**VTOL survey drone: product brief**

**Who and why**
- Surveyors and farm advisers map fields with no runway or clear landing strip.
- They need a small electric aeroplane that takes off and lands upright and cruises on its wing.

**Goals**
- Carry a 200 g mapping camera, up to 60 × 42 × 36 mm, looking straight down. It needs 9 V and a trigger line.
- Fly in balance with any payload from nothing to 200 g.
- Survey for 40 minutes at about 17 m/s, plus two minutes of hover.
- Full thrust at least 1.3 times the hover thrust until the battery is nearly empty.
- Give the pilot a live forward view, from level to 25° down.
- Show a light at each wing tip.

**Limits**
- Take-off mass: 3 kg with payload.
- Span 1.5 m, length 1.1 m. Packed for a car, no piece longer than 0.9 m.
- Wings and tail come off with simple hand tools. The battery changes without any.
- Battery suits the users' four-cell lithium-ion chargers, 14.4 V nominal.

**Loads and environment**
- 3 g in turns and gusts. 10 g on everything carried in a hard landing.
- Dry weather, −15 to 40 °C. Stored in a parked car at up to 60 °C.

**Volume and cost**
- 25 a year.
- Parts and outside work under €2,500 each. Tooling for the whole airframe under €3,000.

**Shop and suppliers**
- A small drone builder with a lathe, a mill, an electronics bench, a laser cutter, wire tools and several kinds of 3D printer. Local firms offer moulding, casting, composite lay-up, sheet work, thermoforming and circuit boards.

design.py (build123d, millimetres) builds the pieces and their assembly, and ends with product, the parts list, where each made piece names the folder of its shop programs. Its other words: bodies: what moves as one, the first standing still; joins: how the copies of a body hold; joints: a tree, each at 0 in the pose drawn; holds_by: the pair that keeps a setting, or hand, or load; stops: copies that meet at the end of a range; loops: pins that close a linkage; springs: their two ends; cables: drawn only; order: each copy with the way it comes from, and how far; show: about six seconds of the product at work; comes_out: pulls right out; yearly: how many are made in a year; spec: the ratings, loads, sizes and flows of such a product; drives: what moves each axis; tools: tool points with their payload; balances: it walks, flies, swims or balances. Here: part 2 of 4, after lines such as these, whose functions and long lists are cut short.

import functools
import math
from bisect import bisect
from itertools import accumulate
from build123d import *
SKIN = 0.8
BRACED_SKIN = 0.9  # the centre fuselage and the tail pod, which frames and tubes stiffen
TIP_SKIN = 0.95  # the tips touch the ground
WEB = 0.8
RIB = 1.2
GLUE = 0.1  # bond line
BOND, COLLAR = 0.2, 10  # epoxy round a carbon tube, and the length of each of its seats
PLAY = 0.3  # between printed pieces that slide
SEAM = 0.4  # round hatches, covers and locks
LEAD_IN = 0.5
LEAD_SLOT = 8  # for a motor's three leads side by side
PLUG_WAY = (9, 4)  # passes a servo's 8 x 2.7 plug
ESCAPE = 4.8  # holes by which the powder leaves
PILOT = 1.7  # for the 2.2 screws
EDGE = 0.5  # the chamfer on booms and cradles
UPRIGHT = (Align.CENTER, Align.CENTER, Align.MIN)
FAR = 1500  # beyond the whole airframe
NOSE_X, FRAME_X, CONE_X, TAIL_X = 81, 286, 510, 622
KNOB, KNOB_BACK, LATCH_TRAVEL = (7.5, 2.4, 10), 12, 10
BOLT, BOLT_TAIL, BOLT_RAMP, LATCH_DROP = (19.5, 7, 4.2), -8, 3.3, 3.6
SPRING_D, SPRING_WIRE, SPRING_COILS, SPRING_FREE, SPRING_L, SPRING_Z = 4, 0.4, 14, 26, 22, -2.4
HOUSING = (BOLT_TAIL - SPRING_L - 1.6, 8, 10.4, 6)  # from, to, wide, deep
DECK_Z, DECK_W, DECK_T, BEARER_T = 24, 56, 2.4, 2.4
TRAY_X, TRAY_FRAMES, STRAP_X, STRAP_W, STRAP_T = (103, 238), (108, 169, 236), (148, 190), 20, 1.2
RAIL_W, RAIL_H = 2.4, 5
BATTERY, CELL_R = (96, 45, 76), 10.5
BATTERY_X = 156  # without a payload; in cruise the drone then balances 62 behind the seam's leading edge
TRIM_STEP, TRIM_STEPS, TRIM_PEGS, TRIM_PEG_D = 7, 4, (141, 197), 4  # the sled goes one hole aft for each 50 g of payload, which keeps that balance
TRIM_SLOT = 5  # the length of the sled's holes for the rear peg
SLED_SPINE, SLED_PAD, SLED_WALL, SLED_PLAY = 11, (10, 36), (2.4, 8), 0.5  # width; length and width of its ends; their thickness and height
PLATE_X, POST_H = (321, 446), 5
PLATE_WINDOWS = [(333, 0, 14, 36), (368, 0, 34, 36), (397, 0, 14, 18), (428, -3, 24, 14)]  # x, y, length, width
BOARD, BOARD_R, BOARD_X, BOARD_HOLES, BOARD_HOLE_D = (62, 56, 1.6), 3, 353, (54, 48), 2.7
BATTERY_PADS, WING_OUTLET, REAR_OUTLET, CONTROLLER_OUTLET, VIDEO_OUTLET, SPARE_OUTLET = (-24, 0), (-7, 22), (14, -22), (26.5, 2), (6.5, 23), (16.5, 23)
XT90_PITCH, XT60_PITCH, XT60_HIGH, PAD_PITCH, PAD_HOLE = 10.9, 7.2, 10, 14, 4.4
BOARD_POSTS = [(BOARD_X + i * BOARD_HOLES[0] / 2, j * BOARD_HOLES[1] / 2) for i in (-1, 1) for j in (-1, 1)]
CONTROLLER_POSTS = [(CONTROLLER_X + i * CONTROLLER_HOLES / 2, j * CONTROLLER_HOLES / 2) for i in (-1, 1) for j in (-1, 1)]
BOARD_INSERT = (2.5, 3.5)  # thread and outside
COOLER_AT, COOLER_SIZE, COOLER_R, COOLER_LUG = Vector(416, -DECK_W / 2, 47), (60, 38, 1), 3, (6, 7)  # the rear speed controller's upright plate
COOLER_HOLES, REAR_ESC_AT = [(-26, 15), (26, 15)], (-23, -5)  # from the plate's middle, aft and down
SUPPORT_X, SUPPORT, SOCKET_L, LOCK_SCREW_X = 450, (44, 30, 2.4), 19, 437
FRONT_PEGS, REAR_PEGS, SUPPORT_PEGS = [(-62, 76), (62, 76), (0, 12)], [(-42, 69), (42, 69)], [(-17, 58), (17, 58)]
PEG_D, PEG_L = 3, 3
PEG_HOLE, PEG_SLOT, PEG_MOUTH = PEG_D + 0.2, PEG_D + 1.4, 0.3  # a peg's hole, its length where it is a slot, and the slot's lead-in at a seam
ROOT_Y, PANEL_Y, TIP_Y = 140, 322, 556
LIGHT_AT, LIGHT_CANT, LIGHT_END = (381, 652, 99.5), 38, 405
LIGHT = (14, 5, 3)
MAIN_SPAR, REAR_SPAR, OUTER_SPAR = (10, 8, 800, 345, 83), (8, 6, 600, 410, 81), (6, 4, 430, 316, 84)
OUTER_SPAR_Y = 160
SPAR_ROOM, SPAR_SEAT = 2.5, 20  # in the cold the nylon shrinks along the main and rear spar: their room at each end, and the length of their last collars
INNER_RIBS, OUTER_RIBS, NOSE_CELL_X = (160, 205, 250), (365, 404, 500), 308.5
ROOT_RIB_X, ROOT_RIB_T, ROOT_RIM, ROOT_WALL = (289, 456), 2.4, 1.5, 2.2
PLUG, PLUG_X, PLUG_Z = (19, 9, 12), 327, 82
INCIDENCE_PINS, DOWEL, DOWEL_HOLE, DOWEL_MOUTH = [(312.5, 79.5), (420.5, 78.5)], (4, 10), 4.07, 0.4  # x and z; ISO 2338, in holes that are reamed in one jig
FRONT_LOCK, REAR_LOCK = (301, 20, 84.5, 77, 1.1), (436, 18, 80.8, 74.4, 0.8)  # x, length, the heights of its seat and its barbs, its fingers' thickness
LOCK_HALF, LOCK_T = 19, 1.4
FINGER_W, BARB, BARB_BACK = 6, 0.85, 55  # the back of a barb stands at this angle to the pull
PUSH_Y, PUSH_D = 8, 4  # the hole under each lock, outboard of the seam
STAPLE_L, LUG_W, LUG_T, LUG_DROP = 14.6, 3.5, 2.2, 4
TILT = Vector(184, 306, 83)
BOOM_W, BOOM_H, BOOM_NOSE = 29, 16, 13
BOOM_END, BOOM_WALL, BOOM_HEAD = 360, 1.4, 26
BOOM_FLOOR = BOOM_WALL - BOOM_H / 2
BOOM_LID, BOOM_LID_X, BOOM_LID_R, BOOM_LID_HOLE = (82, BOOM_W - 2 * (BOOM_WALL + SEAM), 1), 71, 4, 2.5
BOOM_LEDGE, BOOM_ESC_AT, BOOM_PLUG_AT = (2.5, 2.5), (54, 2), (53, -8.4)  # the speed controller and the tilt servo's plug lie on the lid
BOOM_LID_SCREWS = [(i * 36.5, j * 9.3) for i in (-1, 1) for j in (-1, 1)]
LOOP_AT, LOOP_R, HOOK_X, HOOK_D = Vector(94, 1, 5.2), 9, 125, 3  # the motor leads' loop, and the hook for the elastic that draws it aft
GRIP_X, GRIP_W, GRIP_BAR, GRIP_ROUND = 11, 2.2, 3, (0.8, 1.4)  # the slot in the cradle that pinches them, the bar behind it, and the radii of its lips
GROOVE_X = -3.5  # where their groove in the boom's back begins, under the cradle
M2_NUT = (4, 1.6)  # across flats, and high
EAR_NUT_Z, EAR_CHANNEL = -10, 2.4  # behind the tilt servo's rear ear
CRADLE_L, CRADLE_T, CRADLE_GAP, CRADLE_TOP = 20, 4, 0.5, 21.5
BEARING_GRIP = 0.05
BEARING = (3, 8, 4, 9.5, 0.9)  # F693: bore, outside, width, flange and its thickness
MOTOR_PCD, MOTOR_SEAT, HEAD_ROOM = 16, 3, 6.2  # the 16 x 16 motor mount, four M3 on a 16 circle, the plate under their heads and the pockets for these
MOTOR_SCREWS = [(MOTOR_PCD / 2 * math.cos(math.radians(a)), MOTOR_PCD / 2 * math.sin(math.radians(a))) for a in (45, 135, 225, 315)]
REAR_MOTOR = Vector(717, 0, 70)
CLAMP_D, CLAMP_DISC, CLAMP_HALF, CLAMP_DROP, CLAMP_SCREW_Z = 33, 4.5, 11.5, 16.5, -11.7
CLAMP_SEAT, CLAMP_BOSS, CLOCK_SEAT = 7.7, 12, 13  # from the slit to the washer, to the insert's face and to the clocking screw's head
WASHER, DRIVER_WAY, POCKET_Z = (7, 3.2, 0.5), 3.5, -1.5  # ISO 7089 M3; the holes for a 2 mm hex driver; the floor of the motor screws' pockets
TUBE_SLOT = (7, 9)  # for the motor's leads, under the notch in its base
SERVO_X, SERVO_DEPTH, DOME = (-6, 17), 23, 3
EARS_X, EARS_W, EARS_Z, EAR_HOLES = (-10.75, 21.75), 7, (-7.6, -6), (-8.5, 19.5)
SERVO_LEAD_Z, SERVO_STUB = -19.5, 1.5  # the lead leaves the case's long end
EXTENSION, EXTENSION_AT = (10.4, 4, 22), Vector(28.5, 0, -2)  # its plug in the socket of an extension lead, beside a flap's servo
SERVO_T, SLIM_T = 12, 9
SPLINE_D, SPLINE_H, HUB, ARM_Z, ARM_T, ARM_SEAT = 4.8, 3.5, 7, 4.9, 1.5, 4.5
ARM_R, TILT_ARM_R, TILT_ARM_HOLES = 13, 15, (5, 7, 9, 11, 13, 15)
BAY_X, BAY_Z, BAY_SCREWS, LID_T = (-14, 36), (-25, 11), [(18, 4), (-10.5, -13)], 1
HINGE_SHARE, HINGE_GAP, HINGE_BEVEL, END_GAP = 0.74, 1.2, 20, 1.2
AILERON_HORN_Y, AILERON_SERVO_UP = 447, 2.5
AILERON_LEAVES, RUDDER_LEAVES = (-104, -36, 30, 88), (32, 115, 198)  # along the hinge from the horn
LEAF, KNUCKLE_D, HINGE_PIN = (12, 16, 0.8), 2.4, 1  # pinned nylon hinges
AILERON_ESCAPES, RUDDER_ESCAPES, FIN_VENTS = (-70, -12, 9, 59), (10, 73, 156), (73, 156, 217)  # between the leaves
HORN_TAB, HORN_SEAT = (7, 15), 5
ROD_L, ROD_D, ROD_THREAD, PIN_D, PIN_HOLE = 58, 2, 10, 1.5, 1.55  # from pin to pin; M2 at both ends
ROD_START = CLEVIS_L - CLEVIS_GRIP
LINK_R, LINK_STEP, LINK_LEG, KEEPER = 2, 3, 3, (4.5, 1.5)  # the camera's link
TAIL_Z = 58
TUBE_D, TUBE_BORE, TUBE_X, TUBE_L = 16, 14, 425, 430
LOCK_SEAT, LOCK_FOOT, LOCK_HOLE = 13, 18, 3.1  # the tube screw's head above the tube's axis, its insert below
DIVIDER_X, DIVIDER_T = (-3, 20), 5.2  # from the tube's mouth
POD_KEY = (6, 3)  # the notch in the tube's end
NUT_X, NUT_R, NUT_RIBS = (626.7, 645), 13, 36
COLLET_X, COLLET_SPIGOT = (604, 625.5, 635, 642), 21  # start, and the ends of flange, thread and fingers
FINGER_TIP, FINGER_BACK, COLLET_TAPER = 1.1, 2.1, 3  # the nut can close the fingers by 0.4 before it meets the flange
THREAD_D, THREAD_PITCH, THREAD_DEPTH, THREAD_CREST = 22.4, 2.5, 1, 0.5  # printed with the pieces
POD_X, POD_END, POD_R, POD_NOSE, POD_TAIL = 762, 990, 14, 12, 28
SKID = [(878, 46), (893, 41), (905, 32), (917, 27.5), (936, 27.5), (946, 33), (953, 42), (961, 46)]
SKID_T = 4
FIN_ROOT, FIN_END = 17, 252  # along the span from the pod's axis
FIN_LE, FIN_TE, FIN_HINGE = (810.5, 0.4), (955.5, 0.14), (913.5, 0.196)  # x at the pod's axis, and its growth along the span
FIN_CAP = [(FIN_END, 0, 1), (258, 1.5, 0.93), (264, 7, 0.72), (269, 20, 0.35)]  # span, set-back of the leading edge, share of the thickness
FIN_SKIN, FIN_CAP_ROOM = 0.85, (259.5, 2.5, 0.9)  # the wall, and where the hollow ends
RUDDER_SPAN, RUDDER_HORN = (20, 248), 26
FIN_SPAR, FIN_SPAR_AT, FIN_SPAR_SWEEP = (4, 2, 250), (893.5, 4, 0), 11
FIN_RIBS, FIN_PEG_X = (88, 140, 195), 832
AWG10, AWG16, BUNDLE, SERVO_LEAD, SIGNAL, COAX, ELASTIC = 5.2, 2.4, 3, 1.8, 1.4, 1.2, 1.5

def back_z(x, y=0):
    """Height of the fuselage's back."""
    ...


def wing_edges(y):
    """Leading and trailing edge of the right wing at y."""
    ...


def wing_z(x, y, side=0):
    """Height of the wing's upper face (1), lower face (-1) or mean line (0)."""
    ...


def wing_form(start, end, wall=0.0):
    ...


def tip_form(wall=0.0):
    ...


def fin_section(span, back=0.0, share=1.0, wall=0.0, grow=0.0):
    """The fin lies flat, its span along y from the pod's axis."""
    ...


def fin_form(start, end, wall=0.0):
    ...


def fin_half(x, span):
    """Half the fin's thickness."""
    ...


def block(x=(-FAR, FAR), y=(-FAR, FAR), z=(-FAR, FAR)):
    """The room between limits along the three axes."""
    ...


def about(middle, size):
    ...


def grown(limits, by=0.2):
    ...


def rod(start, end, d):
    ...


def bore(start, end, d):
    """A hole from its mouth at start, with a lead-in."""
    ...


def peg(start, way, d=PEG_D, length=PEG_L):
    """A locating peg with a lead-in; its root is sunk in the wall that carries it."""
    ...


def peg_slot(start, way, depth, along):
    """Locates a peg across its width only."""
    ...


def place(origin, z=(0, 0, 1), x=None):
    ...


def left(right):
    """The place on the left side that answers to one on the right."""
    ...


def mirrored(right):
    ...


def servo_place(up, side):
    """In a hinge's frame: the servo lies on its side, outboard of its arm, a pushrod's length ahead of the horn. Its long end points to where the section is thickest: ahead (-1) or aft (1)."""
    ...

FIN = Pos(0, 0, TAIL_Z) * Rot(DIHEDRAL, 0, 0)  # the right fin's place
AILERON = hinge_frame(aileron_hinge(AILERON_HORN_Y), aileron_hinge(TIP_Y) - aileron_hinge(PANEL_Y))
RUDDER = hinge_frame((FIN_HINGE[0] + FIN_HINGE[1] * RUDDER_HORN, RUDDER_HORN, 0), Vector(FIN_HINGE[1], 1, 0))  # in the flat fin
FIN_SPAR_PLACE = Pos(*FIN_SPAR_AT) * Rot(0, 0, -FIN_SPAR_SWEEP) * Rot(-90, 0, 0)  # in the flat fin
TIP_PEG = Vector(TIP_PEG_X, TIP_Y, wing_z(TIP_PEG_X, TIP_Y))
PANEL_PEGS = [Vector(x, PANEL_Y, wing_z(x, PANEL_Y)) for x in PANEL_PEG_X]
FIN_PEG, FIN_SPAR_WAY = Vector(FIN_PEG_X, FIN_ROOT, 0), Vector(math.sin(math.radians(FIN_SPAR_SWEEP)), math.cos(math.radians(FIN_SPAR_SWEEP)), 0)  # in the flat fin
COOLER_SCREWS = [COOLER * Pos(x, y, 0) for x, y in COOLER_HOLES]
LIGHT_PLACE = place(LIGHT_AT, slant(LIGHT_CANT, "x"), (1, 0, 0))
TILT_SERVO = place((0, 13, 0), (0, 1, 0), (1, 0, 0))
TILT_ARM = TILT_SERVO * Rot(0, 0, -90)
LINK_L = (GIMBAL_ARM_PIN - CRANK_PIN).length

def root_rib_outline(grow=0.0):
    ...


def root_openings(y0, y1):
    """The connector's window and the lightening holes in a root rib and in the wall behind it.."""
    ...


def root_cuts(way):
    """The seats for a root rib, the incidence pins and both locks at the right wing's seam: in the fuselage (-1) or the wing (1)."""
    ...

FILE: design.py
def make_latch_housing():
    start, end, wide, deep = HOUSING
    floor = -BOLT[2] - 0.5
    with BuildPart() as part:
        add(block((start, end), about(0, wide), (-deep, 0)))
        add(block((BOLT_TAIL - LATCH_TRAVEL - 1, end), about(0, BOLT[1] + 2 * PLAY), (floor, 0)), mode=Mode.SUBTRACT)
        add(block((BOLT_TAIL - SPRING_L, end), about(0, SPRING_D + 0.6), (floor, 0)), mode=Mode.SUBTRACT)
    return part.part


def make_latch_spring():
    return tube(SPRING_D, SPRING_D - 2 * SPRING_WIRE, SPRING_L)


def make_battery_tray():
    """Its rails stiffen it."""
    middle, length = sum(TRAY_X) / 2, TRAY_X[1] - TRAY_X[0]
    with BuildPart() as part:
        with BuildSketch():
            with Locations((middle, 0)):
                RectangleRounded(length, DECK_W, 3)
            with Locations(*((x, 0) for x in STRAP_X)), GridLocations(0, BATTERY[1] + 2, 1, 2):
                SlotOverall(STRAP_W + 5, 3, mode=Mode.SUBTRACT)
            for a, b in zip(TRAY_FRAMES, TRAY_FRAMES[1:]):
                with Locations(((a + b) / 2, 0)), GridLocations((b - a - 4) / 2, 22, 2, 2):
                    RectangleRounded((b - a - 4) / 2 - 4, 11, 3, mode=Mode.SUBTRACT)
            with Locations((TRAY_FRAMES[0], 0)):
                Circle(PEG_D / 2 + 0.15, mode=Mode.SUBTRACT)
            with Locations((TRAY_FRAMES[1], 0)):
                SlotOverall(PEG_SLOT, PEG_D + PLAY, mode=Mode.SUBTRACT)
        extrude(amount=DECK_T)
        with Locations((middle, 0, DECK_T)), GridLocations(0, DECK_W - RAIL_W, 1, 2):
            Box(length - 6, RAIL_W, RAIL_H, align=UPRIGHT)
        add([peg((x, 0, DECK_T), (0, 0, 1), TRIM_PEG_D, DECK_T - 0.2) for x in TRIM_PEGS])
    return part.part


def make_battery_sled():
    """Stops the battery at both ends. A hole and a slot drop over the tray's pegs, and the straps hold it down.."""
    end, (thick, high) = BATTERY[0] / 2 + SLED_PLAY, SLED_WALL
    holes, slots = ([(x - BATTERY_X - k * TRIM_STEP, 0) for k in range(TRIM_STEPS + 1)] for x in TRIM_PEGS)
    with BuildPart() as part:
        with BuildSketch():
            Rectangle(2 * end, SLED_SPINE)
            with GridLocations(2 * (end + thick) - SLED_PAD[0], 0, 2, 1):
                Rectangle(*SLED_PAD)
            with Locations(*holes):
                Circle((TRIM_PEG_D + PLAY) / 2, mode=Mode.SUBTRACT)
            with Locations(*slots):
                SlotOverall(TRIM_SLOT, TRIM_PEG_D + PLAY, mode=Mode.SUBTRACT)
        extrude(amount=DECK_T)
        with Locations((0, 0, DECK_T)), GridLocations(2 * end + thick, 0, 2, 1):
            Box(thick, SLED_PAD[1], high, align=UPRIGHT)
        chamfer(part.edges().filter_by(Axis.Y).group_by(Axis.Z)[-1], LEAD_IN)
    return part.part


def make_controller_plate():
    with BuildPart() as part:
        with BuildSketch():
            with Locations((sum(PLATE_X) / 2, 0)):
                RectangleRounded(PLATE_X[1] - PLATE_X[0], DECK_W, 3)
            for x, y, *size in PLATE_WINDOWS:
                with Locations((x, y)):
                    RectangleRounded(*size, 3, mode=Mode.SUBTRACT)
            with Locations((MAIN_SPAR[3], 0)):
                Circle(PEG_D / 2 + 0.15, mode=Mode.SUBTRACT)
            with Locations((REAR_SPAR[3], 0)):
                SlotOverall(PEG_SLOT, PEG_D + PLAY, mode=Mode.SUBTRACT)
        extrude(amount=DECK_T)
        with BuildSketch(Plane.XY.offset(DECK_T)):
            with Locations(*BOARD_POSTS):
                Circle(BOARD_INSERT[1] / 2 + 2)
            with Locations(*CONTROLLER_POSTS):
                Circle(3)
        extrude(amount=POST_H)
        for posts, d in ((BOARD_POSTS, BOARD_INSERT[1]), (CONTROLLER_POSTS, PILOT + 0.1)):
            with Locations(*((x, y, DECK_T + POST_H) for x, y in posts)):
                Hole(d / 2)
        for x, y, z in (tuple(at.position - Vector(0, 0, DECK_Z)) for at in COOLER_SCREWS):  # lugs for the cooling plate
            add(block(about(x, COOLER_LUG[0]), (y, y + COOLER_LUG[1]), (0, z + COOLER_LUG[0] / 2)))
            add(rod((x, y, z), (x, y + COOLER_LUG[1], z), PILOT + 0.1), mode=Mode.SUBTRACT)
    return part.part


def make_cooling_plate():
    """Aluminium: the heat sink of the rear speed controller, which is taped to it.."""
    with BuildPart() as part:
        with BuildSketch():
            RectangleRounded(COOLER_SIZE[0], COOLER_SIZE[1], COOLER_R)
            with Locations(*COOLER_HOLES):
                Circle(BOOM_LID_HOLE / 2, mode=Mode.SUBTRACT)
        extrude(amount=COOLER_SIZE[2])
    return part.part


def make_power_board():
    """Battery inlet, current sensor, bus capacitor, three motor outlets, and fused feeds for the controller, the 9 V video supply, the lights and the payload.
    The battery's socket is soldered to it on the bench."""
    with BuildPart() as part:
        with BuildSketch():
            RectangleRounded(BOARD[0], BOARD[1], BOARD_R)
            with GridLocations(*BOARD_HOLES, 2, 2):
                Circle(BOARD_HOLE_D / 2, mode=Mode.SUBTRACT)
            with Locations(BATTERY_PADS), GridLocations(0, PAD_PITCH, 1, 2):
                Circle(PAD_HOLE / 2, mode=Mode.SUBTRACT)
        extrude(amount=BOARD[2])
    return part.part


def make_tube_support():
    """Takes the tail tube's front end, and the screw that goes through both its walls and is borne on both sides.."""
    hole, slot = ((y, z - TAIL_Z) for y, z in SUPPORT_PEGS)
    with BuildPart() as part:
        with BuildSketch(Plane.YZ):
            RectangleRounded(SUPPORT[0], SUPPORT[1], 5)
            with Locations(hole):
                Circle(PEG_D / 2 + 0.15, mode=Mode.SUBTRACT)
            with Locations(slot):
                SlotOverall(PEG_SLOT, PEG_D + PLAY, mode=Mode.SUBTRACT)
        extrude(amount=-SUPPORT[2])
        with BuildSketch(Plane.YZ):
            Circle(TUBE_D / 2 + 2.2)
            with Locations((0, -LOCK_FOOT)):
                Rectangle(9, LOCK_FOOT + LOCK_SEAT, align=(Align.CENTER, Align.MIN))
        extrude(amount=-SOCKET_L)
        add(bore((0, 0, 0), (-SOCKET_L, 0, 0), TUBE_D + PLAY), mode=Mode.SUBTRACT)
        with Locations(Pos(LOCK_SCREW_X - SUPPORT_X, 0, -LOCK_FOOT) * Rot(180, 0, 0)):
            CounterBoreHole(LOCK_HOLE / 2, 2, 4)
    return part.part


def make_lead_divider():
    """Glued into the tail tube's mouth. The tube screw runs inside it."""
    start, end = DIVIDER_X
    with BuildPart() as part:
        with BuildSketch():
            with Locations(((start + end) / 2, 0)):
                SlotOverall(end - start, DIVIDER_T)
            with Locations((LOCK_SCREW_X - TUBE_X, 0)):
                Circle((LOCK_HOLE + GLUE) / 2, mode=Mode.SUBTRACT)
        extrude(amount=TUBE_D / 2, both=True)
        with BuildSketch():  # its shoulder stops on the tube's end
            r, shoulder = TUBE_BORE / 2 - GLUE, TUBE_D / 2 - PLAY
            Polygon((start - 1, 0), (end + 1, 0), (end + 1, r - 2 * LEAD_IN), (end - 1, r), (0, r), (0, shoulder), (start - 1, shoulder), align=None)
        revolve(axis=Axis.X, mode=Mode.INTERSECT)
    return part.part


def thread_turns(play=0.0):
    """The collet's ridge along x, turn by turn."""
    crest, root = THREAD_D / 2 + play, THREAD_D / 2 - THREAD_DEPTH - 0.2
    foot = THREAD_CREST / 2 + (THREAD_D / 2 - root) * math.tan(math.radians(25))
    with BuildPart() as turn:
        with BuildLine():
            Helix(THREAD_PITCH, THREAD_PITCH, THREAD_D / 2)
        with BuildSketch(Plane.XZ):
            Polygon((root, -foot - play / 8), (crest, -THREAD_CREST / 2 - play / 8), (crest, THREAD_CREST / 2 + play * 1.5), (root, foot + play * 1.5), align=None)
        sweep(is_frenet=True)
    return [Pos(COLLET_X[1] - TAIL_X + k * THREAD_PITCH, 0, 0) * Rot(0, 90, 0) * Rot(0, 0, 20) * turn.part for k in range(-1, 5 if play else 4)]


def make_tube_collet():
    """Glued into the tail cone; the collar nut closes its four fingers on the tube., but for its flange."""
    start, flange, thread, end = (x - TAIL_X for x in COLLET_X)
    r, free, spigot, root = TUBE_D / 2 + 0.02, (TUBE_D + PLAY) / 2, COLLET_SPIGOT / 2, THREAD_D / 2 - THREAD_DEPTH
    with BuildPart() as part:
        with BuildSketch():
            Polygon((start, free), (flange + 3, free), (flange + 5, r), (end - LEAD_IN, r), (end, r + 0.3), (end, r + FINGER_TIP),
                    (end - (FINGER_BACK - FINGER_TIP) * COLLET_TAPER, r + FINGER_BACK), (thread, r + FINGER_BACK), (thread, root), (flange, root), (flange, NUT_R), (0, NUT_R),
                    (0, spigot), (start + LEAD_IN, spigot), (start, spigot - LEAD_IN), align=None)
        revolve(axis=Axis.X)
        for turn in thread_turns():
            add(turn & block((flange - 1, thread - 0.2)))
        with Locations(Pos(end, 0, 0) * Rot(45, 0, 0), Pos(end, 0, 0) * Rot(-45, 0, 0)):
            Box(2 * (end - flange - 3), 1.2, 2 * NUT_R, mode=Mode.SUBTRACT)
    return part.part


def make_collar_nut():
    start, end = (x - TAIL_X for x in NUT_X)
    _, _, thread, fingers = (x - TAIL_X for x in COLLET_X)
    r, minor = TUBE_D / 2 + 0.02, THREAD_D / 2 - THREAD_DEPTH + 0.2
    with BuildPart() as part:
        with BuildSketch() as section:
            Polygon((start, minor), *((fingers - (radius - r - FINGER_TIP) * COLLET_TAPER, radius) for radius in (minor, r + PLAY)),
                    (end, r + PLAY), (end, NUT_R + 0.2), (start, NUT_R + 0.2), align=None)
            fillet(section.vertices().group_by(Axis.X)[-1].sort_by(Axis.Y)[-1], 4)
        revolve(axis=Axis.X)
        for turn in thread_turns(0.2):
            add(turn & block((0, thread + 2)), mode=Mode.SUBTRACT)
        with BuildSketch(Plane.YZ.offset(start + 1)):
            with PolarLocations(NUT_R + 0.3, NUT_RIBS):
                Circle(0.6)
        extrude(amount=end - start - 5.5, mode=Mode.SUBTRACT)
    return part.part


# ---------------------------------------------------------------- control surfaces

def servo_bay(thick, side):
    """In a servo's frame: the bay's walls, and its cuts. The lid lies underneath, over the servo, its lead and its plug."""
    face, floor, shelf = thick / 2, -thick / 2 - GLUE, -EXTENSION[1] / 2 - GLUE
    plug_x, plug_z = grown(about(EXTENSION_AT.X, EXTENSION[0])), grown(about(EXTENSION_AT.Z, EXTENSION[2]))
    pockets = [(grown(SERVO_X), floor, grown((-SERVO_DEPTH, -DOME))), (grown(EARS_X), -EARS_W / 2 - GLUE, grown(EARS_Z)), (about(0, 17), floor, (-DOME, 8)),
               ((SERVO_X[1], plug_x[1]), shelf, (-SERVO_DEPTH - 0.2, plug_z[0])), (plug_x, shelf, plug_z)]
    with BuildPart() as walls:
        add([block(grown(x, 1), (-thick if side > 0 and y == floor else y - 1, face), grown(z, 1)) for x, y, z in pockets])  # in a fin the floor is one with the skin
        add(block(grown(BAY_X, 1.4), (face - 1, 20), grown(BAY_Z, 1.4)))
        add([rod((x, face, z), (x, face - 7, z), 5.4) for x, z in BAY_SCREWS])
    with BuildPart() as cuts:
        add([block(x, (y, face + 1), z) for x, y, z in pockets])
        add(block(grown(BAY_X), (face, 20), grown(BAY_Z)))
        add([rod((x, face, z), (x, face - 6.2, z), PILOT) for x, z in BAY_SCREWS])
        add(block(plug_x, (shelf, -shelf), (0, BAY_Z[1] + 2)))  # the extension lead passes with either of its ends
        if side > 0:
            with BuildSketch(Plane.XZ):
                with Locations((0, 2.5)):
                    RectangleRounded(16, 10, 3)
            extrude(amount=20)
    return [mirrored(part) if side > 0 else part for part in (walls.part, cuts.part)]


def servo_lid(slot):
    with BuildPart() as part:
        with BuildSketch(Plane.XZ):
            with Locations((sum(BAY_X) / 2, sum(BAY_Z) / 2)):
                RectangleRounded(BAY_X[1] - BAY_X[0], BAY_Z[1] - BAY_Z[0], 1)
            with Locations(*BAY_SCREWS):
                Circle(1.25, mode=Mode.SUBTRACT)
            if slot:
                with Locations((0, ARM_Z)):
                    RectangleRounded(18, 5, 1.5, mode=Mode.SUBTRACT)
        extrude(amount=LID_T / 2, both=True)
    return part.part


def make_aileron_servo_lid():
    return servo_lid(True)


def make_tail_servo_lid():
    return servo_lid(False)


def leaf_walls(leaves):
    """In a hinge's frame: the walls round the slots for its leaves.."""
    return [block(about(0, 2 * LEAF[0] - 4), about(y, LEAF[1] + 3 + 2 * WEB), about(0, LEAF[2] + 2 * (GLUE + WEB))) for y in leaves]


def leaf_slots(leaves):
    """The slots, which open into the hollow so that a blade pushes the powder through, and the room for the knuckles.."""
    return [block(about(0, 2 * LEAF[0] + 1), about(y, LEAF[1] + 3), about(0, LEAF[2] + 2 * GLUE)).fuse(rod((0, y - LEAF[1] / 2 - 1.5, 0), (0, y + LEAF[1] / 2 + 1.5, 0), KNUCKLE_D + 2 * PLAY))
            for y in leaves]


def flap(form, span, hinge, leaves, escapes, horn_side):
    """The flap that lies aft of a hinge line: bevelled, hollow, with slots for its leaves and its horn."""
    start, end = span[0] + END_GAP, span[1] - END_GAP
    nose, rise = HINGE_GAP / 2, math.tan(math.radians(HINGE_BEVEL))
    with BuildPart() as bevel:
        with BuildSketch(Plane.XZ):
            Polygon((nose, 1), (nose, -1), (nose + 19 * rise, -20), (100, -20), (100, 20), (nose + 19 * rise, 20), align=None)
        extrude(amount=400, both=True)
    with BuildPart() as room:
        add(form(start + RIB, end - RIB, SKIN))
        add(hinge * block((nose + 2.2, 100)), mode=Mode.INTERSECT)
        add([hinge * wall for wall in leaf_walls(leaves)], mode=Mode.SUBTRACT)
        add(hinge * block(grown(HORN_TAB, 1.5), about(0, ARM_T + 3)), mode=Mode.SUBTRACT)
    with BuildPart() as part:
        add(form(start, end))
        add(hinge * bevel.part, mode=Mode.INTERSECT)
        add(room.part, mode=Mode.SUBTRACT)
        add(hinge * block(grown(HORN_TAB, 2), about(0, ARM_T + 2.4), (0, horn_side * HORN_SEAT)))
        add([hinge * slot for slot in leaf_slots(leaves)], mode=Mode.SUBTRACT)
        add(hinge * block(grown(HORN_TAB, GLUE), about(0, ARM_T + 2 * GLUE), (-20, 20)), mode=Mode.SUBTRACT)
        with BuildSketch(Plane(hinge * Plane.YZ.location)):
            with Locations(*((y, 0) for y in escapes)):
                SlotOverall(9, ESCAPE - 0.2)
        extrude(amount=nose + 3, mode=Mode.SUBTRACT)
        for y0, y1 in ((start - 1, start + RIB + 0.5), (end - RIB - 0.5, end + 1)):  # powder leaves by the end ribs
            add(hinge * block((nose + 3, nose + 12), z=(-1.1, 1.1)) & block(y=(y0, y1)), mode=Mode.SUBTRACT)
    return part.part


def make_horn():
    """The origin lies on the hinge line."""
    with BuildPart() as part:
        with BuildSketch(Plane.XZ):
            Polygon((HORN_TAB[0], -1.5), (HORN_TAB[1], -1.5), (HORN_TAB[1], HORN_SEAT), (HORN_TAB[1] + 2, HORN_SEAT), (HORN_TAB[1] + 2, HORN_SEAT + 1.5),
                    (0.9, ARM_R + 2.3), (-1.9, ARM_R - 1.6), (HORN_TAB[0] - 2, HORN_SEAT), (HORN_TAB[0], HORN_SEAT), align=None)
            with Locations((0, ARM_R)):
                Circle(2.5)
                Circle(PIN_HOLE / 2, mode=Mode.SUBTRACT)
        extrude(amount=ARM_T / 2, both=True)
    return part.part


def make_pushrod():
    """Straight wire with an M2 thread at each end; half a turn of a clevis trims its length by 0.2, and a nut locks it."""
    with BuildPart() as part:
        with BuildSketch(Plane.YZ.offset(ROD_START)):
            Circle(ROD_D / 2)
        extrude(amount=ROD_L - 2 * ROD_START)
    return part.part


def make_camera_link():
    """A staple: both legs go straight through arm and crank at once, and each takes a keeper.."""
    with BuildPart() as part:
        with BuildLine() as path:
            FilletPolyline((0, 0, -LINK_LEG), (0, 0, LINK_STEP), (LINK_L, 0, LINK_STEP), (LINK_L, 0, -LINK_LEG), radius=LINK_R)
        with BuildSketch(Plane.XY.offset(-LINK_LEG)):
            Circle(PIN_D / 2)
        sweep(path=path.line)
    return part.part


# ---------------------------------------------------------------- wing

def wing_windows(y0, y1, aft):
    """The holes in a rib: one for the leads between the spars, and lightening holes as far aft as that.."""
    y, lead = (y0 + y1) / 2, wing_edges((y0 + y1) / 2)[0].X
    spans = [(PLUG_X - 5, PLUG_X + 10), (MAIN_SPAR[3] + 9, 376), (380, 402), (418, 446)] + [(lead + 9, OUTER_SPAR[3] - 6)] * (lead < 292)
    with BuildPart() as part:
        with BuildSketch(Plane.XZ.offset(-y0)):
            for a, b in (span for span in spans if span[1] <= aft):
                high = min(min(wing_z(x, y, 1) - wing_z(x, y, -1) for x in (a, b)) - 5, b - a - 1)
                with Locations(((a + b) / 2, wing_z((a + b) / 2, y))):
                    SlotOverall(b - a, high)
        extrude(amount=y0 - y1)
    return part.part


def wing_rib(y, aft):
    return block(y=about(y, WEB)) - wing_windows(y - WEB, y + WEB, aft)

def spar_sleeve(d, start, end, ribs, last=COLLAR):
    """Along z: a tube's short collars, at both ends and at the ribs, on a web that joins both skins. Between them the tube lies free, and the powder falls out.."""
    r, free = d / 2 + BOND, d / 2 + BOND + RIB + PLAY
    mouths = [start + COLLAR, *(z + way * COLLAR / 2 for z in ribs if start + 2 * COLLAR < z < end - 2 * COLLAR for way in (-1, 1)), end - last]
    with BuildPart() as part:
        add([rod((0, 0, start), (0, 0, end), 2 * (r + RIB)), block(about(0, WEB), (-25, 25), (start, end))])
        with BuildSketch(Plane.XZ):
            for a, b in zip(mouths[::2], mouths[1::2]):
                Polygon((0, a - 2 * LEAD_IN), (r - LEAD_IN, a - 2 * LEAD_IN), (r + LEAD_IN, a), (free, a), (free, b), (r + LEAD_IN, b), (r - LEAD_IN, b + 2 * LEAD_IN), (0, b + 2 * LEAD_IN), align=None)
        revolve(axis=Axis.Z, mode=Mode.SUBTRACT)
    return part.part


def wing_sleeve(spar, mouth, end, ribs):
    d, _, _, x, z = spar
    return place((x, 0, z), (0, 1, 0), (1, 0, 0)) * spar_sleeve(d, *grown(sorted((mouth, end)), RIB), ribs, COLLAR if spar == OUTER_SPAR else SPAR_SEAT)


def spar_bore(spar, mouth, end):
    """A tube's way from its mouth to the shoulder that stops it, with a vent through that. The outer spar is bonded, the others slide.."""
    d, _, _, x, z = spar
    return bore((x, mouth, z), (x, end, z), d + (2 * BOND if spar == OUTER_SPAR else PLAY)).fuse(rod((x, mouth, z), (x, end + math.copysign(2 * RIB, end - mouth), z), d - 1.5))


@functools.cache
def make_right_inner_panel():
    boom_y, boom_z = about(TILT.Y, BOOM_W + 2 * GLUE), about(TILT.Z, BOOM_H + 2 * GLUE)
    spars = [(MAIN_SPAR, ROOT_Y, PANEL_Y), (REAR_SPAR, ROOT_Y, REAR_SPAR[2] / 2 + SPAR_ROOM), (OUTER_SPAR, PANEL_Y, OUTER_SPAR_Y)]
    with BuildPart() as room:
        add(wing_form(ROOT_Y + ROOT_RIB_T + WEB, PANEL_Y - RIB, SKIN))
        add([wing_rib(y, FAR) for y in INNER_RIBS], mode=Mode.SUBTRACT)
        for spar in spars:
            add(wing_sleeve(*spar, INNER_RIBS), mode=Mode.SUBTRACT)
        add([rod((x, ROOT_Y, z), (x, ROOT_Y + DOWEL[1] / 2 + RIB, z), DOWEL[0] + 2 * (GLUE + RIB)) for x, z in INCIDENCE_PINS], mode=Mode.SUBTRACT)
        add(block((0, BOOM_END + RIB), (boom_y[0] - RIB, PANEL_Y), (0, boom_z[1] + WEB)), mode=Mode.SUBTRACT)
        add(block((0, OUTER_SPAR[3] + 14), (boom_y[0] - RIB, PANEL_Y)), mode=Mode.SUBTRACT)
    with BuildPart() as part:
        add(wing_form(ROOT_Y, PANEL_Y))
        add(room.part, mode=Mode.SUBTRACT)
        add(block((0, BOOM_END), boom_y, boom_z), mode=Mode.SUBTRACT)
        add([block((0, OUTER_SPAR[3] + 2), boom_y, (TILT.Z, 120)), block((0, 303), boom_y, (0, TILT.Z))], mode=Mode.SUBTRACT)
        add(wing_windows(PANEL_Y - RIB - 0.5, PANEL_Y + 1, FAR) & block((BOOM_END + 18, FAR)), mode=Mode.SUBTRACT)
        add(lead_window(boom_y[0] - RIB - 1, PANEL_Y + 1), mode=Mode.SUBTRACT)
        for cut in root_cuts(1):
            add(cut, mode=Mode.SUBTRACT)
        add([spar_bore(*spar) for spar in spars], mode=Mode.SUBTRACT)
        add([rod((x, ROOT_Y + PUSH_Y, 0), (x, ROOT_Y + PUSH_Y, hook), PUSH_D) for x, _, _, hook, _ in (FRONT_LOCK, REAR_LOCK)], mode=Mode.SUBTRACT)
        add([peg(at, (0, 1, 0)) for at in PANEL_PEGS])  # they set the outer panel's incidence
    return part.part


def lead_window(y0, y1, origin=Vector(0, 0, 0)):
    """Where the leads cross the boom.."""
    with BuildPart() as part:
        with BuildSketch(Plane.XZ.offset(-y0)):
            with Locations((PLUG_X + 2 - origin.X, TILT.Z - origin.Z)):
                RectangleRounded(13, 10, 3)
        extrude(amount=y0 - y1)
    return part.part


@functools.cache
def make_right_outer_panel():
    servo, (bay, pocket) = AILERON * servo_place(AILERON_SERVO_UP, -1), servo_bay(SERVO_T, -1)
    spars = [(MAIN_SPAR, PANEL_Y, MAIN_SPAR[2] / 2 + SPAR_ROOM), (OUTER_SPAR, PANEL_Y, TIP_Y)]
    front, rear = PANEL_PEGS
    with BuildPart() as room:
        add(wing_form(PANEL_Y + RIB, TIP_Y - RIB, SKIN))
        add(AILERON * block((-HINGE_GAP / 2 - 1, FAR)), mode=Mode.SUBTRACT)
        add([wing_rib(y, 402) for y in OUTER_RIBS], mode=Mode.SUBTRACT)
        for spar in spars:
            add(wing_sleeve(*spar, OUTER_RIBS), mode=Mode.SUBTRACT)
        add([AILERON * wall for wall in leaf_walls(AILERON_LEAVES)], mode=Mode.SUBTRACT)
        add(servo * bay, mode=Mode.SUBTRACT)
    with BuildPart() as part:
        add(wing_form(PANEL_Y, TIP_Y))
        add(AILERON * block((-HINGE_GAP / 2, FAR)), mode=Mode.SUBTRACT)
        add(room.part, mode=Mode.SUBTRACT)
        add([AILERON * slot for slot in leaf_slots(AILERON_LEAVES)], mode=Mode.SUBTRACT)
        add(servo * pocket, mode=Mode.SUBTRACT)
        add([wing_windows(PANEL_Y - 1, PANEL_Y + RIB + 0.5, 402), wing_windows(TIP_Y - RIB - 0.5, TIP_Y + 1, 376)], mode=Mode.SUBTRACT)
        add([spar_bore(*spar) for spar in spars], mode=Mode.SUBTRACT)
        # The front peg locates the panel; the rear one, in a slot along the chord, sets only its incidence
        add([rod(front, front + Vector(0, RIB + 0.5, 0), PEG_HOLE), peg_slot(rear, (0, 1, 0), RIB + 0.5, rear - front)], mode=Mode.SUBTRACT)
        add(rod(TIP_PEG, TIP_PEG - Vector(0, RIB + 0.5, 0), PEG_HOLE), mode=Mode.SUBTRACT)
        add([rod((NOSE_CELL_X - back, y - 2, 83), (NOSE_CELL_X - back, y + 2, 83), ESCAPE) for back, y in ((2, OUTER_RIBS[-1]), (0, TIP_Y))], mode=Mode.SUBTRACT)
    return part.part


def light_corner(gap=0.0):
    return LIGHT_PLACE * block((-100, LIGHT_END - LIGHT_AT[0] - gap), (-30, 30), (0, 40))


@functools.cache
def make_right_tip():
    d, _, length, x, z = OUTER_SPAR
    end = OUTER_SPAR_Y + length + LEAD_IN
    with BuildPart() as room:
        add(tip_form(TIP_SKIN))
        add(block((0, x + d / 2 + RIB), (TIP_Y, end + RIB)), mode=Mode.SUBTRACT)
        add(block(about(385, WEB), (TIP_Y + 15, 630)), mode=Mode.SUBTRACT)
    with BuildPart() as part:
        add(tip_form())
        add(room.part, mode=Mode.SUBTRACT)
        add(light_corner(), mode=Mode.SUBTRACT)
        add(wing_windows(TIP_Y - 1, TIP_Y + RIB + 0.5, 376), mode=Mode.SUBTRACT)
        add(spar_bore(OUTER_SPAR, TIP_Y, end), mode=Mode.SUBTRACT)
        add(LIGHT_PLACE * rod((-3, 0, 1), (-3, 0, -10), 3.5), mode=Mode.SUBTRACT)
        add(peg(TIP_PEG, (0, -1, 0)))
    return part.part


@functools.cache
def make_right_light_cover():
    with BuildPart() as part:
        add(tip_form())
        add(light_corner(GLUE), mode=Mode.INTERSECT)
        add(LIGHT_PLACE * block(about(0, LIGHT[0] + 0.4), about(0, LIGHT[1] + 0.4), (-1, LIGHT[2] + 0.4)), mode=Mode.SUBTRACT)
    return part.part


@functools.cache
def make_right_aileron():
    return flap(wing_form, (PANEL_Y, TIP_Y), AILERON, AILERON_LEAVES, AILERON_ESCAPES, -1)


def make_root_rib():
    """One on each side of both wing seams."""
    with BuildPart() as part:
        with BuildSketch(Plane.XZ):
            add(root_rib_outline())
            for d, _, _, x, z in (MAIN_SPAR, REAR_SPAR):
                with Locations((x, z)):
                    Circle((d + PLAY) / 2, mode=Mode.SUBTRACT)
            for x, length, rest, hook, _ in (FRONT_LOCK, REAR_LOCK):
                with Locations((x, rest + 10)):
                    Rectangle(length + 2 * SEAM, 20, mode=Mode.SUBTRACT)
                with Locations((x, hook + PLAY - 10)):  # the pins let the ribs step by 0.05, so they bear before the barbs do
                    Rectangle(FINGER_W + 2 * PLAY, 20, mode=Mode.SUBTRACT)
        extrude(amount=ROOT_RIB_T / 2, both=True)
        add(root_openings(-ROOT_RIB_T, ROOT_RIB_T), mode=Mode.SUBTRACT)
        add([rod((x, -ROOT_RIB_T, z), (x, ROOT_RIB_T, z), DOWEL_HOLE) for x, z in INCIDENCE_PINS], mode=Mode.SUBTRACT)
        chamfer(part.edges(Select.LAST).filter_by(GeomType.CIRCLE), DOWEL_MOUTH)
    return part.part


def lock_plate(x, length, half, top, bottom):
    """A plate that follows the skin across the right wing's seam, between two heights above it."""
    def section(y):
        xs = [x + length * (k / 4 - 0.5) for k in range(5)]
        lines = [[(u, y, lift + (back_z(u, y) if y < ROOT_Y else wing_z(u, y, 1))) for u in xs] for lift in (top, bottom)]
        return Wire([*(Edge.make_spline(line) for line in lines), *(Edge.make_line(lines[0][k], lines[1][k]) for k in (0, -1))])
    return Solid.make_loft([section(ROOT_Y + half * (k / 2 - 1)) for k in range(5)])


@functools.cache
def wing_lock(lock):
    """A flush staple: four lugs straddle both root ribs and hold the wing on, two fingers snap in under the ribs.
    The ribs' edges meet only the barbs' sloping backs, so a key pushed up through the hole in the wing's underside springs the fingers and lifts it, with about 12 N."""
    x, length, rest, hook, thick = lock
    inner, outer, jaw = ROOT_RIB_T + GLUE, ROOT_RIB_T + GLUE + thick, ROOT_RIB_T + 0.2
    heel = hook + PLAY / 2
    crest = heel - BARB / math.tan(math.radians(BARB_BACK))
    across = lambda dx: Plane((x + dx, ROOT_Y, 0), x_dir=(0, 1, 0), z_dir=(1, 0, 0))
    finger = [(outer, 120), (outer, hook - 2.1), (inner + 0.1, hook - 2.1), (inner - BARB, crest - 0.15), (inner - BARB, crest), (inner, heel), (inner, 120)]
    lug = [(0, rest), (jaw, rest), (jaw, rest - LUG_DROP + 1), (jaw + LEAD_IN, rest - LUG_DROP), (jaw + LUG_T, rest - LUG_DROP), (jaw + LUG_T, 120), (0, 120)]
    with BuildPart() as legs:
        with BuildSketch(across(0)):
            Polygon(*finger[::-1], align=None)
            mirror(about=Plane.YZ)
        extrude(amount=FINGER_W / 2, both=True)
        for end in (-1, 1):
            with BuildSketch(across(end * (STAPLE_L - LUG_W) / 2)):
                Polygon(*lug, align=None)
                mirror(about=Plane.YZ)
            extrude(amount=LUG_W / 2, both=True)
        add(lock_plate(x, length - 2, 8, 50, -1), mode=Mode.SUBTRACT)
    with BuildPart() as part:
        add(lock_plate(x, length, LOCK_HALF, 0, -LOCK_T))
        add(legs.part)
        add(lock_plate(x, length - 3.5, LOCK_HALF - 3, 2, -0.4), mode=Mode.SUBTRACT)
    return part.part


def make_right_front_lock():
    return wing_lock(FRONT_LOCK)


def make_right_rear_lock():
    return wing_lock(REAR_LOCK)


def make_left_inner_panel():
    return mirrored(make_right_inner_panel())


def make_left_outer_panel():
    return mirrored(make_right_outer_panel())


def make_left_tip():
    return mirrored(make_right_tip())


def make_left_light_cover():
    return mirrored(make_right_light_cover())


def make_left_aileron():
    return mirrored(make_right_aileron())


def make_left_front_lock():
    return mirrored(make_right_front_lock())


def make_left_rear_lock():
    return mirrored(make_right_rear_lock())


# ---------------------------------------------------------------- tilt heads; their origin is on the pivot


def make_right_boom():
    """The servo's spline points outboard, the pivot screw sits inboard."""
    length, side, lug, (front_ear, rear_ear) = BOOM_END - TILT.X, BOOM_W / 2, BOOM_FLOOR + BOOM_LID[2], EAR_HOLES
    with BuildPart() as part:
        add(block((-BOOM_NOSE, length), about(0, BOOM_W), about(0, BOOM_H)))
        chamfer(part.edges(), EDGE)
        add(block((BOOM_HEAD, length), about(0, BOOM_W - 2 * BOOM_WALL), (BOOM_FLOOR, -BOOM_FLOOR)), mode=Mode.SUBTRACT)
        add(TILT_SERVO * block(grown(SERVO_X), about(0, SERVO_T + PLAY), (-SERVO_DEPTH - PLAY, 5)), mode=Mode.SUBTRACT)
        add(TILT_SERVO * block(grown(EARS_X, PLAY), about(0, SERVO_T + PLAY), (EARS_Z[0], 5)), mode=Mode.SUBTRACT)
        add(TILT_SERVO * rod((front_ear, 0, EARS_Z[0]), (front_ear, 0, EARS_Z[0] - 6), PILOT), mode=Mode.SUBTRACT)
        # The root of the servo's lead slides down this channel; the rear ear's screw follows it, into a nut that is slid in from the hatch
        add(TILT_SERVO * block((SERVO_X[1], rear_ear + EAR_CHANNEL / 2), about(0, EAR_CHANNEL), (SERVO_LEAD_Z, 0)), mode=Mode.SUBTRACT)
        add(TILT_SERVO * block((SERVO_X[1], BOOM_HEAD), about(0, M2_NUT[0] + PLAY), (EAR_NUT_Z - M2_NUT[1] - PLAY, EAR_NUT_Z)), mode=Mode.SUBTRACT)
        add(TILT_SERVO * block((SERVO_X[1], BOOM_HEAD), about(0, PLUG_WAY[0]), about(SERVO_LEAD_Z, PLUG_WAY[1])), mode=Mode.SUBTRACT)  # the servo's plug passes
        add(rod((0, 0, 0), (0, -side, 0), 4), mode=Mode.SUBTRACT)  # insert for the pivot screw
        with BuildSketch(Plane.XZ.offset(side)):  # only the bearing's inner ring bears on the boom
            Circle(BEARING[1] / 2 + 0.6)
            Circle(2.7, mode=Mode.SUBTRACT)
        extrude(amount=-0.4, mode=Mode.SUBTRACT)
        with BuildSketch(Plane.XZ):  # the motor's leads lie on the servo, and slide out along it as the cradle tilts
            Polygon((GROOVE_X, BOOM_H / 2 - 1), (GROOVE_X, SERVO_T / 2), (SERVO_X[1], SERVO_T / 2), (SERVO_X[1], 3.5), (BOOM_HEAD + 4, 3.5), (BOOM_HEAD + 4, -BOOM_FLOOR),
                    (BOOM_HEAD + 1, 0.6 - BOOM_FLOOR), (BOOM_HEAD, BOOM_H / 2 + 1), (GROOVE_X - 2, BOOM_H / 2 + 1), align=None)
        extrude(amount=LEAD_SLOT / 2 + PLAY, both=True, mode=Mode.SUBTRACT)
        # The ledges of the speed controller's hatch are the boom's lower flanges, and run on into its floor
        add([block((BOOM_HEAD, HOOK_X), (way * (side - BOOM_WALL - BOOM_LEDGE[0]), way * side), (BOOM_FLOOR, lug + BOOM_LEDGE[1])) for way in (-1, 1)])
        with BuildSketch(Plane.XY.offset(lug)):
            with Locations((BOOM_LID_X, 0)):
                RectangleRounded(BOOM_LID[0] + 2 * SEAM, BOOM_LID[1] + 2 * SEAM, BOOM_LID_R + SEAM)
        extrude(amount=-BOOM_H, mode=Mode.SUBTRACT)
        with Locations((HOOK_X, LOOP_AT.Y, 0)):
            Cylinder(HOOK_D / 2, -BOOM_FLOOR, align=UPRIGHT)
            Cylinder(HOOK_D / 2 + 1, RIB, align=UPRIGHT)
        for x, y in BOOM_LID_SCREWS:
            add(block(about(BOOM_LID_X + x, 6), (math.copysign(abs(y) - 3, y), math.copysign(side, y)), (lug, lug + 6.2)))
            add(rod((BOOM_LID_X + x, y, lug), (BOOM_LID_X + x, y, lug + 6.2), PILOT), mode=Mode.SUBTRACT)
        add(lead_window(-side, side, TILT), mode=Mode.SUBTRACT)
        add([rod((x - TILT.X, -side, z - TILT.Z), (x - TILT.X, side, z - TILT.Z), d + 2 * BOND) for d, _, _, x, z in (MAIN_SPAR, OUTER_SPAR)], mode=Mode.SUBTRACT)
    return part.part


def make_left_boom():
    return mirrored(make_right_boom())


def make_boom_lid():
    """Aluminium: the heat sink of the speed controller that is taped to it, in the rotor's wash. Unscrewed, it swings down on the supply leads.."""
    with BuildPart() as part:
        with BuildSketch():
            RectangleRounded(BOOM_LID[0], BOOM_LID[1], BOOM_LID_R)
            with Locations(*BOOM_LID_SCREWS):
                Circle(BOOM_LID_HOLE / 2, mode=Mode.SUBTRACT)
        extrude(amount=BOOM_LID[2])
    return part.part


def arm_outline(reach, grow=0.0):
    with BuildSketch() as outline:
        lean = math.asin((HUB - 5) / 2 / reach)
        flank = [(x + (d / 2 + grow) * math.sin(lean), (d / 2 + grow) * math.cos(lean)) for x, d in ((0, HUB), (reach, 5))]
        Polygon(*((x, -y) for x, y in flank), *flank[::-1], align=None)
        Circle(HUB / 2 + grow)
        with Locations((reach, 0)):
            Circle(2.5 + grow)
    return outline.sketch


def make_cradle():
    """The right one. The motor's leads drop from the notch in its base into a lug behind the seat, clear of the screws."""
    inner = BOOM_W / 2 + CRADLE_GAP
    outer = inner + CRADLE_T
    with BuildPart() as part:
        with BuildSketch(Plane.XZ):
            Rectangle(CRADLE_L, CRADLE_TOP, align=(Align.CENTER, Align.MIN))
            Circle(CRADLE_L / 2)
        extrude(amount=outer, both=True)
        chamfer([edge for k in (0, -1) for edge in part.edges().group_by(Axis.Y)[k]], EDGE)
        add(block(y=(-inner, inner), z=(-CRADLE_L, CRADLE_TOP - CRADLE_T)), mode=Mode.SUBTRACT)
        with BuildSketch(Plane(TILT_ARM).offset(ARM_Z - ARM_T / 2)):
            add(arm_outline(TILT_ARM_R, 2 * GLUE))
        extrude(amount=CRADLE_T, mode=Mode.SUBTRACT)
        add(rod((0, 0, 0), (0, outer, 0), HUB + 4 * GLUE), mode=Mode.SUBTRACT)
        add(TILT_SERVO * block(about(0, SPLINE_D + 0.8), (0, CRADLE_L), (0, SPLINE_H + 0.2)), mode=Mode.SUBTRACT)  # lets the spline pass
        add(rod((0, 0, 0), (0, -outer, 0), BEARING[1] - BEARING_GRIP), mode=Mode.SUBTRACT)
        add(rod((0, BEARING[4] - BEARING[2] - BOOM_W / 2, 0), (0, -outer, 0), BEARING[3] + PLAY), mode=Mode.SUBTRACT)
        with BuildSketch(Plane.XZ) as lug:
            with Locations((GRIP_X + GRIP_W / 2 + GRIP_BAR, CRADLE_TOP)):
                Rectangle(GRIP_W + 2 * GRIP_BAR, CRADLE_T, align=Align.MAX)
            fillet(lug.vertices().group_by(Axis.X)[-1], GRIP_ROUND[1])
        extrude(amount=LEAD_SLOT / 2 + 2, both=True)
        with BuildSketch(Plane.XZ):  # pinches the leads between rounded lips
            with Locations((GRIP_X + (GRIP_ROUND[1] - GRIP_ROUND[0]) / 2, CRADLE_TOP - CRADLE_T / 2)):
                Rectangle(GRIP_W + sum(GRIP_ROUND), CRADLE_T)
            for side, radius in zip((-1, 1), GRIP_ROUND):
                with Locations((GRIP_X + side * (GRIP_W + GRIP_BAR) / 2, CRADLE_TOP - CRADLE_T / 2)):
                    RectangleRounded(GRIP_BAR, CRADLE_T, radius, mode=Mode.SUBTRACT)
        extrude(amount=LEAD_SLOT / 2 - PLAY, both=True, mode=Mode.SUBTRACT)
        with Locations(*(Pos(x, y, CRADLE_TOP - CRADLE_T) * Rot(180, 0, 0) for x, y in MOTOR_SCREWS)):
            CounterBoreHole(1.7, HEAD_ROOM / 2, CRADLE_T - MOTOR_SEAT, CRADLE_T)
        with Locations((0, 0, CRADLE_TOP)):  # clears the shaft's clip
            Hole(3.5, CRADLE_T)
    return part.part


def make_left_cradle():
    return mirrored(make_cradle())


# ---------------------------------------------------------------- tail

def make_motor_clamp():
    """The origin is on the tail tube's axis. It slides on from the tube's front end with its motor, whose leads are then fed down the open notch into the tube and sealed there with silicone."""
    top = REAR_MOTOR.Z - TAIL_Z
    with BuildPart() as part:
        with BuildSketch(Plane.YZ) as section:
            Polygon((1 - CLAMP_HALF, -CLAMP_DROP), (CLAMP_HALF - 1, -CLAMP_DROP), (CLAMP_HALF, -3), (CLAMP_HALF, top), (-CLAMP_HALF, top), (-CLAMP_HALF, -3), align=None)
            fillet(section.vertices().group_by(Axis.Y)[1], 20)
        extrude(amount=CLAMP_D / 2 - 2, both=True)
        fillet(part.edges().filter_by(Axis.Y).group_by(Axis.Z)[0], 12)
        Cylinder(CLAMP_D / 2 - 0.5, 60, mode=Mode.INTERSECT)
        add(rod((0, 0, top - CLAMP_DISC), (0, 0, top), CLAMP_D))
        add(rod((0, 0, 0), (0, CLOCK_SEAT, 0), BOARD_INSERT[1] + 4))  # a screw in this boss enters the tube and sets the rotor upright
        add(rod((0, 0, CLAMP_SCREW_Z), (0, CLAMP_BOSS, CLAMP_SCREW_Z), 8))  # for the pinch screw's insert
        with Locations(Pos(0, CLOCK_SEAT, 0) * Rot(-90, 0, 0)):
            CounterBoreHole(BOARD_HOLE_D / 2, BOARD_INSERT[1] / 2, 4, CLOCK_SEAT)
        add(rod((-CLAMP_D, 0, 0), (CLAMP_D, 0, 0), TUBE_D + 0.04), mode=Mode.SUBTRACT)
        add(block(y=(-0.6, 0.6), z=(-FAR, 0)), mode=Mode.SUBTRACT)  # the slit
        # The motor's screws go into their pockets from the bore; only the driver passes the ears
        add([rod((x, y, top - MOTOR_SEAT), (x, y, POCKET_Z), HEAD_ROOM) for x, y in MOTOR_SCREWS], mode=Mode.SUBTRACT)
        add([rod((x, y, POCKET_Z), (x, y, -CLAMP_DROP), DRIVER_WAY) for x, y in MOTOR_SCREWS], mode=Mode.SUBTRACT)
        add([rod((x, y, top), (x, y, 0), 3.4) for x, y in MOTOR_SCREWS], mode=Mode.SUBTRACT)
        with BuildSketch(Plane.XY.offset(top)):  # clears the shaft's clip, and lets the leads down from the motor's rim
            Circle(3.5)
            with Locations((GRIP_X - AWG16 + CLAMP_D / 2, 0)):
                RectangleRounded(CLAMP_D, LEAD_SLOT, 2)
        extrude(amount=-top, mode=Mode.SUBTRACT)
        add(rod((0, -20, CLAMP_SCREW_Z), (0, 20, CLAMP_SCREW_Z), 3.4), mode=Mode.SUBTRACT)
        add(rod((0, -20, CLAMP_SCREW_Z), (0, -CLAMP_SEAT, CLAMP_SCREW_Z), 6), mode=Mode.SUBTRACT)
        with BuildSketch(Plane.XZ.offset(CLAMP_SEAT)):  # the washer slides in from below, and is captive once the screw is in
            SlotCenterPoint((0, -CLAMP_DROP), (0, CLAMP_SCREW_Z), WASHER[0] + PLAY)
        extrude(amount=WASHER[2] + PLAY, mode=Mode.SUBTRACT)
        add(rod((0, CLAMP_BOSS, CLAMP_SCREW_Z), (0, CLAMP_BOSS - 4, CLAMP_SCREW_Z), 4), mode=Mode.SUBTRACT)  # insert
    return part.part


def pod_form(wall):
    r, shoulder = POD_R - wall, POD_END - POD_TAIL
    with BuildPart() as part:
        with BuildSketch():
            with BuildLine():
                start = (POD_X + POD_NOSE + wall, 0) if wall else (POD_X, 0)
                if wall:
                    Polyline(start, (start[0], r), (shoulder, r))
                else:
                    Line(start, (POD_X, TUBE_D / 2 + 2))
                    TangentArc((POD_X + POD_NOSE, r), (POD_X, TUBE_D / 2 + 2), tangent=(-1, 0))
                    Line((POD_X + POD_NOSE, r), (shoulder, r))
                Bezier((shoulder, r), (shoulder + 0.6 * POD_TAIL, r), (POD_END - wall, 0.5 * r), (POD_END - wall, 0))
                Line((POD_END - wall, 0), start)
            make_face()
        revolve(axis=Axis.X)
    return Pos(0, 0, TAIL_Z) * Rot(90, 0, 0) * part.part


def fin_lead_way():
    """In the flat fin: from the servo's plug through the fin's root into the pod.."""
    return RUDDER * servo_place(0, 1) * block(about(EXTENSION_AT.X - 0.5, PLUG_WAY[0]), about(0, PLUG_WAY[1]), (BAY_Z[1] + 3, 31))


def make_tail_pod():
    tube_end, sides = TUBE_X + TUBE_L, (FIN, left(FIN))
    stub = Solid.make_loft([fin_section(9, share=1.3, grow=4), fin_section(13.5, share=1.08, grow=1), fin_section(FIN_ROOT)])
    spar = [FIN_SPAR_PLACE * rod((0, 0, start), (0, 0, 30), d) for start, d in ((-RIB, FIN_SPAR[0] + 2.4), (0, FIN_SPAR[0] + 2 * GLUE), (-2 * RIB, FIN_SPAR[1]))]
    both = lambda shape: [FIN * shape, left(FIN) * shape.mirror(Plane.XZ)]
    with BuildPart() as room:
        add(pod_form(BRACED_SKIN))
        add([block(about(x, 8)) for x in (810, tube_end - 2)], mode=Mode.SUBTRACT)  # seats for the tube
        add(both(spar[0]), mode=Mode.SUBTRACT)
    with BuildPart() as part:
        add(pod_form(0))
        for root in both(stub):
            add(root)
        with BuildSketch(Plane.XZ):
            with BuildLine():
                Spline(*SKID[:4], tangents=((1, -0.1), (1, 0)))
                Spline(*SKID[4:], tangents=((1, 0), (1, 0.1)))
                Line(SKID[3], SKID[4])
                Line(SKID[0], SKID[-1])
            make_face()
        extrude(amount=SKID_T / 2, both=True)
        add(room.part, mode=Mode.SUBTRACT)
        add(bore((POD_X, 0, TAIL_Z), (tube_end, 0, TAIL_Z), TUBE_D + 2 * GLUE), mode=Mode.SUBTRACT)
        add(rod((tube_end, 0, TAIL_Z), (tube_end + 3, 0, TAIL_Z), TUBE_BORE), mode=Mode.SUBTRACT)
        add(block((tube_end - POD_KEY[0] + 1, tube_end), about(0, POD_KEY[1] - GLUE), (TAIL_Z - TUBE_D / 2 - 1, TAIL_Z - TUBE_BORE / 2)))  # sets the tail level
        add(both(spar[1].fuse(spar[2])), mode=Mode.SUBTRACT)
        add(both(peg(FIN_PEG, FIN_SPAR_WAY)))  # sets the fin's incidence
        add(both(fin_lead_way()), mode=Mode.SUBTRACT)
    return part.part


@functools.cache
def fin_windows(span, thick):
    """The openings in a fin's rib, ahead of the spar and behind it.."""
    spar, nose = FIN_SPAR_AT[0] + (span - FIN_SPAR_AT[1]) * math.tan(math.radians(FIN_SPAR_SWEEP)), FIN_LE[0] + FIN_LE[1] * span
    ahead = (FIN_PEG_X + 6, spar - 17) if span == FIN_ROOT else (nose + 10, spar - 5.5)
    middle = sum(ahead) / 2
    with BuildPart() as part:
        with BuildSketch(Plane.XZ.offset(-span)):
            for a, b in ((ahead[0], middle - 1), (middle + 1, ahead[1]), (spar + 5.5, spar + 17)):
                with Locations(((a + b) / 2, 0)):
                    SlotOverall(b - a, 2 * (min(fin_half(x, span) for x in (a + 2, b - 2)) - FIN_SKIN - 0.6))
        extrude(amount=thick, both=True)
    return part.part


@functools.cache
def make_right_fin():
    servo, (bay, pocket) = RUDDER * servo_place(0, 1), servo_bay(SLIM_T, 1)
    behind = lambda x, grow: RUDDER * block((x, FAR)) & block(y=(RUDDER_SPAN[0] - grow, RUDDER_SPAN[1] + grow))
    along = lambda span: (span - FIN_SPAR_AT[1]) / FIN_SPAR_WAY.Y
    with BuildPart() as room:
        add(fin_form(FIN_ROOT + RIB, FIN_END - 1, FIN_SKIN))
        add(Solid.make_loft([fin_section(FIN_END - 1, wall=FIN_SKIN), fin_section(*FIN_CAP_ROOM, wall=FIN_SKIN)], ruled=True))
        add(behind(-HINGE_GAP / 2 - 1, 5), mode=Mode.SUBTRACT)
        add([block(y=about(span, WEB)) - fin_windows(span, WEB) for span in FIN_RIBS], mode=Mode.SUBTRACT)
        add(FIN_SPAR_PLACE * spar_sleeve(FIN_SPAR[0], along(FIN_ROOT), FIN_SPAR[2] - 2, [along(span) for span in FIN_RIBS]), mode=Mode.SUBTRACT)
        add([RUDDER * wall for wall in leaf_walls(RUDDER_LEAVES)], mode=Mode.SUBTRACT)
        add(servo * bay, mode=Mode.SUBTRACT)
    with BuildPart() as part:
        add(fin_form(FIN_ROOT, FIN_END))
        add(Solid.make_loft([fin_section(*row) for row in FIN_CAP]))
        add(behind(-HINGE_GAP / 2, 0), mode=Mode.SUBTRACT)
        add(room.part, mode=Mode.SUBTRACT)
        add([RUDDER * slot for slot in leaf_slots(RUDDER_LEAVES)], mode=Mode.SUBTRACT)
        add(servo * pocket, mode=Mode.SUBTRACT)
        add([fin_windows(FIN_ROOT, RIB + 0.5), fin_lead_way(), rod(FIN_PEG - FIN_SPAR_WAY, FIN_PEG + FIN_SPAR_WAY * 2, PEG_HOLE)], mode=Mode.SUBTRACT)
        with BuildSketch(Plane(RUDDER * Plane.YZ.location)):  # vents behind the flap, to blow the powder out by the root
            with Locations(*((y, 0) for y in FIN_VENTS)):
                SlotOverall(12, 3.2)
        extrude(amount=-3, mode=Mode.SUBTRACT)
        add(FIN_SPAR_PLACE * bore((0, 0, along(FIN_ROOT)), (0, 0, FIN_SPAR[2] + LEAD_IN), FIN_SPAR[0] + 2 * BOND).fuse(rod((0, 0, 0), (0, 0, along(FIN_ROOT)), FIN_SPAR[0] + 2 * (BOND + LEAD_IN))),
            mode=Mode.SUBTRACT)
    return part.part


@functools.cache
def make_right_ruddervator():
    return flap(fin_form, RUDDER_SPAN, RUDDER, RUDDER_LEAVES, RUDDER_ESCAPES, 1)


def make_left_fin():
    return mirrored(make_right_fin())


def make_left_ruddervator():
    return mirrored(make_right_ruddervator())


# ---------------------------------------------------------------- bought parts


def tube(outside, inside, length):
    with BuildPart() as part:
        with BuildSketch():
            Circle(outside / 2)
            Circle(inside / 2, mode=Mode.SUBTRACT)
        extrude(amount=length)
    return part.part


def case(size, radius=1):
    with BuildPart() as part:
        with BuildSketch():
            RectangleRounded(size[0], size[1], radius)
        extrude(amount=size[2])
    return part.part

def make_tail_tube():
    """Along x. In one jig it gets a cross hole for the tube screw, a slot for the rear motor's leads, a hole for the clamp and a notch for the pod; their edges are sealed with resin."""
    motor = REAR_MOTOR.X - TUBE_X
    with BuildPart() as part:
        add(Rot(0, 90, 0) * tube(TUBE_D, TUBE_BORE, TUBE_L))
        with Locations((LOCK_SCREW_X - TUBE_X, 0, TUBE_D / 2)):
            Hole(LOCK_HOLE / 2)
        with BuildSketch():
            with Locations((motor + GRIP_X, 0)):
                RectangleRounded(*TUBE_SLOT, 2)
        extrude(amount=TUBE_D, mode=Mode.SUBTRACT)
        add(rod((motor, 0, 0), (motor, TUBE_D, 0), BOARD_INSERT[0] + GLUE), mode=Mode.SUBTRACT)
        add(block((TUBE_L - POD_KEY[0], TUBE_L), about(0, POD_KEY[1]), (-TUBE_D, 0)), mode=Mode.SUBTRACT)
    return part.part
